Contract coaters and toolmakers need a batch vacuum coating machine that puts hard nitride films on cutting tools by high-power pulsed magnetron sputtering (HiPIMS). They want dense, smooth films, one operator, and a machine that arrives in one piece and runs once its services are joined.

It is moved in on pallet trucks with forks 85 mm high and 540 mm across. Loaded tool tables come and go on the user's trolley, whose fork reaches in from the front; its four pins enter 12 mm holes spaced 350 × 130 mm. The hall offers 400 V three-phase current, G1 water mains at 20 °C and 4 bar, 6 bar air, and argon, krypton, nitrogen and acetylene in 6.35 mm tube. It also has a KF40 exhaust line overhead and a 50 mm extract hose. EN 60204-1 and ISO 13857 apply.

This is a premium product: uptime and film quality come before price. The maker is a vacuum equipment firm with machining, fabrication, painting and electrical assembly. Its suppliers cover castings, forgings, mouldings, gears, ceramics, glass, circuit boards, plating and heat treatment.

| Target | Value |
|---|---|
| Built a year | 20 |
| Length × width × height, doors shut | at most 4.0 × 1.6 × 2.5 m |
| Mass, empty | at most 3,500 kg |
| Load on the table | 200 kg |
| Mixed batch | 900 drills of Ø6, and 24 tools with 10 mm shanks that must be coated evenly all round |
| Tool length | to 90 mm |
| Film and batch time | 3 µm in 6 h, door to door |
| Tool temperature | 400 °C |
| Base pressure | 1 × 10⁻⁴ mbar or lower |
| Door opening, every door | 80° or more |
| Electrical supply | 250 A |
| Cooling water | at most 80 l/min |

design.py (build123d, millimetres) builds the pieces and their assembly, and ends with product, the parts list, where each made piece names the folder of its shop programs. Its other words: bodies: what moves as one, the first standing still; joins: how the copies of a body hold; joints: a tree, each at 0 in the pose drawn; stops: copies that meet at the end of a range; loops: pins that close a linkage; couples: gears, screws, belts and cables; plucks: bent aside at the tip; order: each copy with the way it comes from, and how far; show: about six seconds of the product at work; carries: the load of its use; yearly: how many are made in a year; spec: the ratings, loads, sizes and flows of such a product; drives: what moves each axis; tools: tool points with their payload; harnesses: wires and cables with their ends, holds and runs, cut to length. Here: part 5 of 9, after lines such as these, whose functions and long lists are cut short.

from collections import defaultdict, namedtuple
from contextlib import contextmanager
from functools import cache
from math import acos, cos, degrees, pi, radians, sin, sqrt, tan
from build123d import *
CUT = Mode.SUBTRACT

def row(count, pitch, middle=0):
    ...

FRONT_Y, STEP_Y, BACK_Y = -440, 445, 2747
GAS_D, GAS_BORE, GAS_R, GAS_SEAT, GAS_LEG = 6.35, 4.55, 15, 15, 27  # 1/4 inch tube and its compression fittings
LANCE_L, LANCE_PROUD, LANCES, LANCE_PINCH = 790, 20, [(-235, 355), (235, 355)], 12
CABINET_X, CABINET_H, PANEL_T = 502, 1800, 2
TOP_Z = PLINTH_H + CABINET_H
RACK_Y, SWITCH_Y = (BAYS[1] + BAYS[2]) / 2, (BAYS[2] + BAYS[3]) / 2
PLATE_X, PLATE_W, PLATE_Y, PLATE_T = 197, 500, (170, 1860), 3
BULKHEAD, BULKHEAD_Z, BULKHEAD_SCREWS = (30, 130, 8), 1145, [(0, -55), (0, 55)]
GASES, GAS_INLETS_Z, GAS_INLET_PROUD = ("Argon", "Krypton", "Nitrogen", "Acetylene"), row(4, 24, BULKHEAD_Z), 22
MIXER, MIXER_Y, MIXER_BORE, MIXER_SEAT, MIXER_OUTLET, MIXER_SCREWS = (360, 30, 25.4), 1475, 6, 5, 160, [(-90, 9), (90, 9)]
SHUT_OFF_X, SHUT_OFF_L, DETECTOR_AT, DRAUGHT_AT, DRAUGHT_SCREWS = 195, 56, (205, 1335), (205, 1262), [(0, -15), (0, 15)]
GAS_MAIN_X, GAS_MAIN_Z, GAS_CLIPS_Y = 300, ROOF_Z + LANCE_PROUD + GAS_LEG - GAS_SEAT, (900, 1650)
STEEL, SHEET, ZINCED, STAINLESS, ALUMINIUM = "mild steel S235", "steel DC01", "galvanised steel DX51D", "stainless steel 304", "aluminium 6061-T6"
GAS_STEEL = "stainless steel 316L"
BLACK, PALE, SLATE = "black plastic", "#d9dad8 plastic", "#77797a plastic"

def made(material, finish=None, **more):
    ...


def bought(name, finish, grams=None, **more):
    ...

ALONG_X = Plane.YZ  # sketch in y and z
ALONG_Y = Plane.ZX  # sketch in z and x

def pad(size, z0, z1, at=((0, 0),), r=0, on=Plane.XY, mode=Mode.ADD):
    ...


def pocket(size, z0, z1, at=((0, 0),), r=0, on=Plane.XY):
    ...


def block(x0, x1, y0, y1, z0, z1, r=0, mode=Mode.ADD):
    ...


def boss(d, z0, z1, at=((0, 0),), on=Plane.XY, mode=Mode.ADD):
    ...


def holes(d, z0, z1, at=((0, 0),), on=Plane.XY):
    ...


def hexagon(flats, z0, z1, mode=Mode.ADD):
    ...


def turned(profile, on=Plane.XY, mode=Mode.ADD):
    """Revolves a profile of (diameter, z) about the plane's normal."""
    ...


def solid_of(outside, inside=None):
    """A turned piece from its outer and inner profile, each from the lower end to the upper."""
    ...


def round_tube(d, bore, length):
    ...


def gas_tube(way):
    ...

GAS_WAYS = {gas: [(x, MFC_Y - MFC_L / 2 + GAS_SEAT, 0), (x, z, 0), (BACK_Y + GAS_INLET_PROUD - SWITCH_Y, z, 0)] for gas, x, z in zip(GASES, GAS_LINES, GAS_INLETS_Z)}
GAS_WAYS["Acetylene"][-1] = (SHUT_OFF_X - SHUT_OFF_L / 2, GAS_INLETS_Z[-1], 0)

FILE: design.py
GAS_MAIN_WAY = [(PLATE_X + PLATE_T + MIXER[2] - MIXER_SEAT, SWITCH_Y + MIXER_OUTLET, MIXER_Y), (GAS_MAIN_X, SWITCH_Y + MIXER_OUTLET, MIXER_Y),
                (GAS_MAIN_X, SWITCH_Y + MIXER_OUTLET, GAS_MAIN_Z), (GAS_MAIN_X, LANCES[1][1], GAS_MAIN_Z), (LANCES[1][0] + GAS_LEG - GAS_SEAT, LANCES[1][1], GAS_MAIN_Z)]


@made(GAS_STEEL)
def make_argon_pipe():
    return gas_tube(GAS_WAYS["Argon"])


@made(GAS_STEEL)
def make_krypton_pipe():
    return gas_tube(GAS_WAYS["Krypton"])


@made(GAS_STEEL)
def make_nitrogen_pipe():
    return gas_tube(GAS_WAYS["Nitrogen"])


@made(GAS_STEEL)
def make_acetylene_pipe():
    return gas_tube(GAS_WAYS["Acetylene"])


@made(GAS_STEEL)
def make_acetylene_inlet():
    """Welded to the shut-off valve."""
    return round_tube(GAS_D, GAS_BORE, BACK_Y + GAS_INLET_PROUD - SWITCH_Y - SHUT_OFF_X - SHUT_OFF_L / 2)


@made(GAS_STEEL)
def make_gas_main():
    return gas_tube(GAS_MAIN_WAY)


@made(GAS_STEEL)
def make_gas_bridge():
    return round_tube(GAS_D, GAS_BORE, 2 * (LANCES[1][0] - GAS_LEG + GAS_SEAT))


@made(STAINLESS)
def make_gas_bulkhead():
    with BuildPart() as p:
        pad(BULKHEAD, 0, BULKHEAD[2], r=4)
        holes(GAS_D + 0.05, 0, BULKHEAD[2], [(0, z - BULKHEAD_Z) for z in GAS_INLETS_Z])
        holes(5, 0, BULKHEAD[2], BULKHEAD_SCREWS)
    return p.part


def gas_fitting(*ways):
    with BuildPart() as p:
        pad((13, 13), -6.5, 6.5)
        for way in ways:
            turned([(0, 6.5), (11, 6.5), (11, 14), (16, 14), (16, GAS_LEG - 2), (12, GAS_LEG), (0, GAS_LEG)], Plane((0, 0, 0), z_dir=way))
        pocket((6, 6), -3, 3)
        for way in ways:
            turned([(0, 0), (GAS_BORE, 0), (GAS_BORE, GAS_LEG - GAS_SEAT), (GAS_D, GAS_LEG - GAS_SEAT), (GAS_D, GAS_LEG), (0, GAS_LEG)], Plane((0, 0, 0), z_dir=way), CUT)
    return p.part


@bought("twin-ferrule compression tee 1/4 inch", "stainless steel", 75, material=GAS_STEEL)
def make_gas_tee():
    return gas_fitting((0, 0, -1), (1, 0, 0), (-1, 0, 0))


@bought("twin-ferrule compression elbow 1/4 inch", "stainless steel", 55, material=GAS_STEEL)
def make_gas_elbow():
    return gas_fitting((0, 0, -1), (1, 0, 0))


@bought("push-mount stand-off clip for 1/4 inch tube", BLACK, 4, material="PA6")
def make_pipe_clip():
    high = GAS_MAIN_Z - TOP_Z - PANEL_T
    with BuildPart() as p:
        pad((16, 12), 0, high + GAS_D / 2 + 1.6, r=2)
        solid_of([(4.5, -PANEL_T - 4), (7.3, -PANEL_T), (6.4, -PANEL_T), (6.4, 0)])
        pocket((3, 12), -PANEL_T - 4, 0)
        holes(GAS_D, -6, 6, [(high, 0)], ALONG_Y)
        block(0, 8, -6, 6, *row(2, GAS_D - 0.7, high), mode=CUT)
    return p.part


# ---------------------------------------------------------------- Standard parts
SCREW_STANDARDS = {"Cap": "ISO4762", "Button": "ISO7380", "Set": "ISO4026", "Flange": "flange screw DIN 6921", "Tapping": "TAPPING"}


@cache
def make_cap_screw(d, length):
    head, key = {3: (5.5, 2.5), 4: (7, 3), 5: (8.5, 4), 6: (10, 5), 8: (13, 6), 10: (16, 8), 12: (18, 10)}[d]
    with BuildPart() as p:
        turned([(0, -length), (d - 1, -length), (d, 0.5 - length), (d, 0), (head, 0), (head, 0.9 * d), (0.9 * head, d), (0, d)])
        hexagon(key, 0.45 * d, d, CUT)
    return p.part


@cache
def make_button_screw(d, length):
    head, key = {3: (5.7, 2), 4: (7.6, 2.5), 5: (9.5, 3), 6: (10.5, 4)}[d]
    with BuildPart() as p:
        turned([(0, -length), (d - 1, -length), (d, 0.5 - length), (d, 0), (head, 0), (head, 0.08 * d), (0.9 * head, 0.22 * d), (0.8 * d, 0.55 * d), (0, 0.55 * d)])
        hexagon(key, 0.2 * d, d, CUT)
    return p.part


@cache
def make_tapping_screw(d, length):
    head, high = {4.2: (8, 3.5), 4.8: (9.1, 4)}[d]
    with BuildPart() as p:
        turned([(0, -length), (0.2 * d, -length), (d, 0.8 * d - length), (d, 0), (head, 0), (head, 0.6 * high), (0.65 * head, high), (0, high)])
        for slot in ((d, 1), (1, d)):
            pocket(slot, 0.45 * high, high)
    return p.part


@cache
def make_flange_screw(d, length):
    flange, flats, high = {6: (14, 10, 6.6), 8: (18, 13, 8.1)}[d]
    with BuildPart() as p:
        turned([(0, -length), (d - 1, -length), (d, 0.5 - length), (d, 0), (flange, 0), (flange, 1.1), (d, 2.5), (0, 2.5)])
        hexagon(flats, 1, high)
    return p.part


@cache
def make_set_screw(d, length):
    with BuildPart() as p:
        turned([(0, -length), (d - 1.2, -length), (d, 0.6 - length), (d, 0), (0, 0)])
        hexagon(d / 2, -0.65 * d, 0, CUT)
    return p.part


@cache
def make_dowel(d, length):
    with BuildPart() as p:
        boss(d, 0, length)
        chamfer(p.edges().filter_by(GeomType.CIRCLE), 0.4)
    return p.part


@cache
def make_o_ring(bore, cord):
    with BuildPart() as p:
        Torus((bore + cord) / 2, cord / 2)
    return p.part


@bought("ISO4032 M12", "stainless steel")
def make_spindle_nut():
    with BuildPart() as p:
        hexagon(18, 0, 10.8)
        holes(12, 0, 10.8)
    return p.part


# ================================================================ Assembly, in the order of work
AT, BODIES, JOINS, ORDER = defaultdict(list), defaultdict(list, frame=[]), [], []
JOINTS, STOPS, LOOPS, COUPLES, DRIVES, PLUCKS = [], [], [], [], [], []
ENDS, LADDERS, DUCTS = {}, {}, {}
BENCH = {"frame": Location(), "body": "frame", "steps": ORDER}
X, Y, Z = Vector(1, 0, 0), Vector(0, 1, 0), Vector(0, 0, 1)
HERE, OVER, FACE_DOWN, HALF_TURN = Location(), Rot(180, 0, 0), Rot(0, 180, 0), Rot(0, 0, 180)
TO_X, TO_Y, UPRIGHT = Location(ALONG_X), Rot(-90, 0, 0), Rot(90, 0, 0)


@contextmanager
def bench(at=HERE, **changes):
    """Places and ways within are given from at; body names what the copies move with."""
    before = dict(BENCH)
    BENCH.update(changes, frame=BENCH["frame"] * at)
    yield
    BENCH.update(before)


def point(*at):
    return [round(v, 4) for v in (BENCH["frame"] * Pos(*at)).position]


def heading(way):
    return [round(v, 6) for v in (BENCH["frame"] * Pos(way)).position - BENCH["frame"].position]


def step(copies, way):
    """way: the move, or the list of moves, that would take the copies out again; a word if they are put on in place."""
    how = {"in_place": way} if isinstance(way, str) else {"path": [heading(w) for w in way]} if isinstance(way, list) else {"from": heading(way.normalized()), "travel": round(way.length, 1)}
    BENCH["steps"].append({"put": copies, **(how if BENCH["steps"] else {})})


@contextmanager
def group(name, way, at=HERE, **changes):
    """What is put within is built aside, and then goes in as one."""
    steps = []
    with bench(at, steps=steps, **changes):
        yield
    BENCH["steps"].append({"group": name, "steps": steps})
    step(["@" + name], way)


def place(name, at=HERE, body=None, **joins):
    AT[name].append(BENCH["frame"] * at)
    copy = f"{name}-{len(AT[name])}"
    BODIES[body or BENCH["body"]].append(copy)
    JOINS.extend([copy, other, kind] for kind, others in joins.items() for other in ([others] if isinstance(others, str) else others))
    return copy


def put(name, at=HERE, way=Z * 100, body=None, **joins):
    copies = [place(name, one, body, **joins) for one in (at if isinstance(at, list) else [at])]
    step(copies, way)
    return copies if isinstance(at, list) else copies[0]


def spots(points, z=0, turn=HERE):
    return [Pos(x, y, z) * turn for x, y in points]
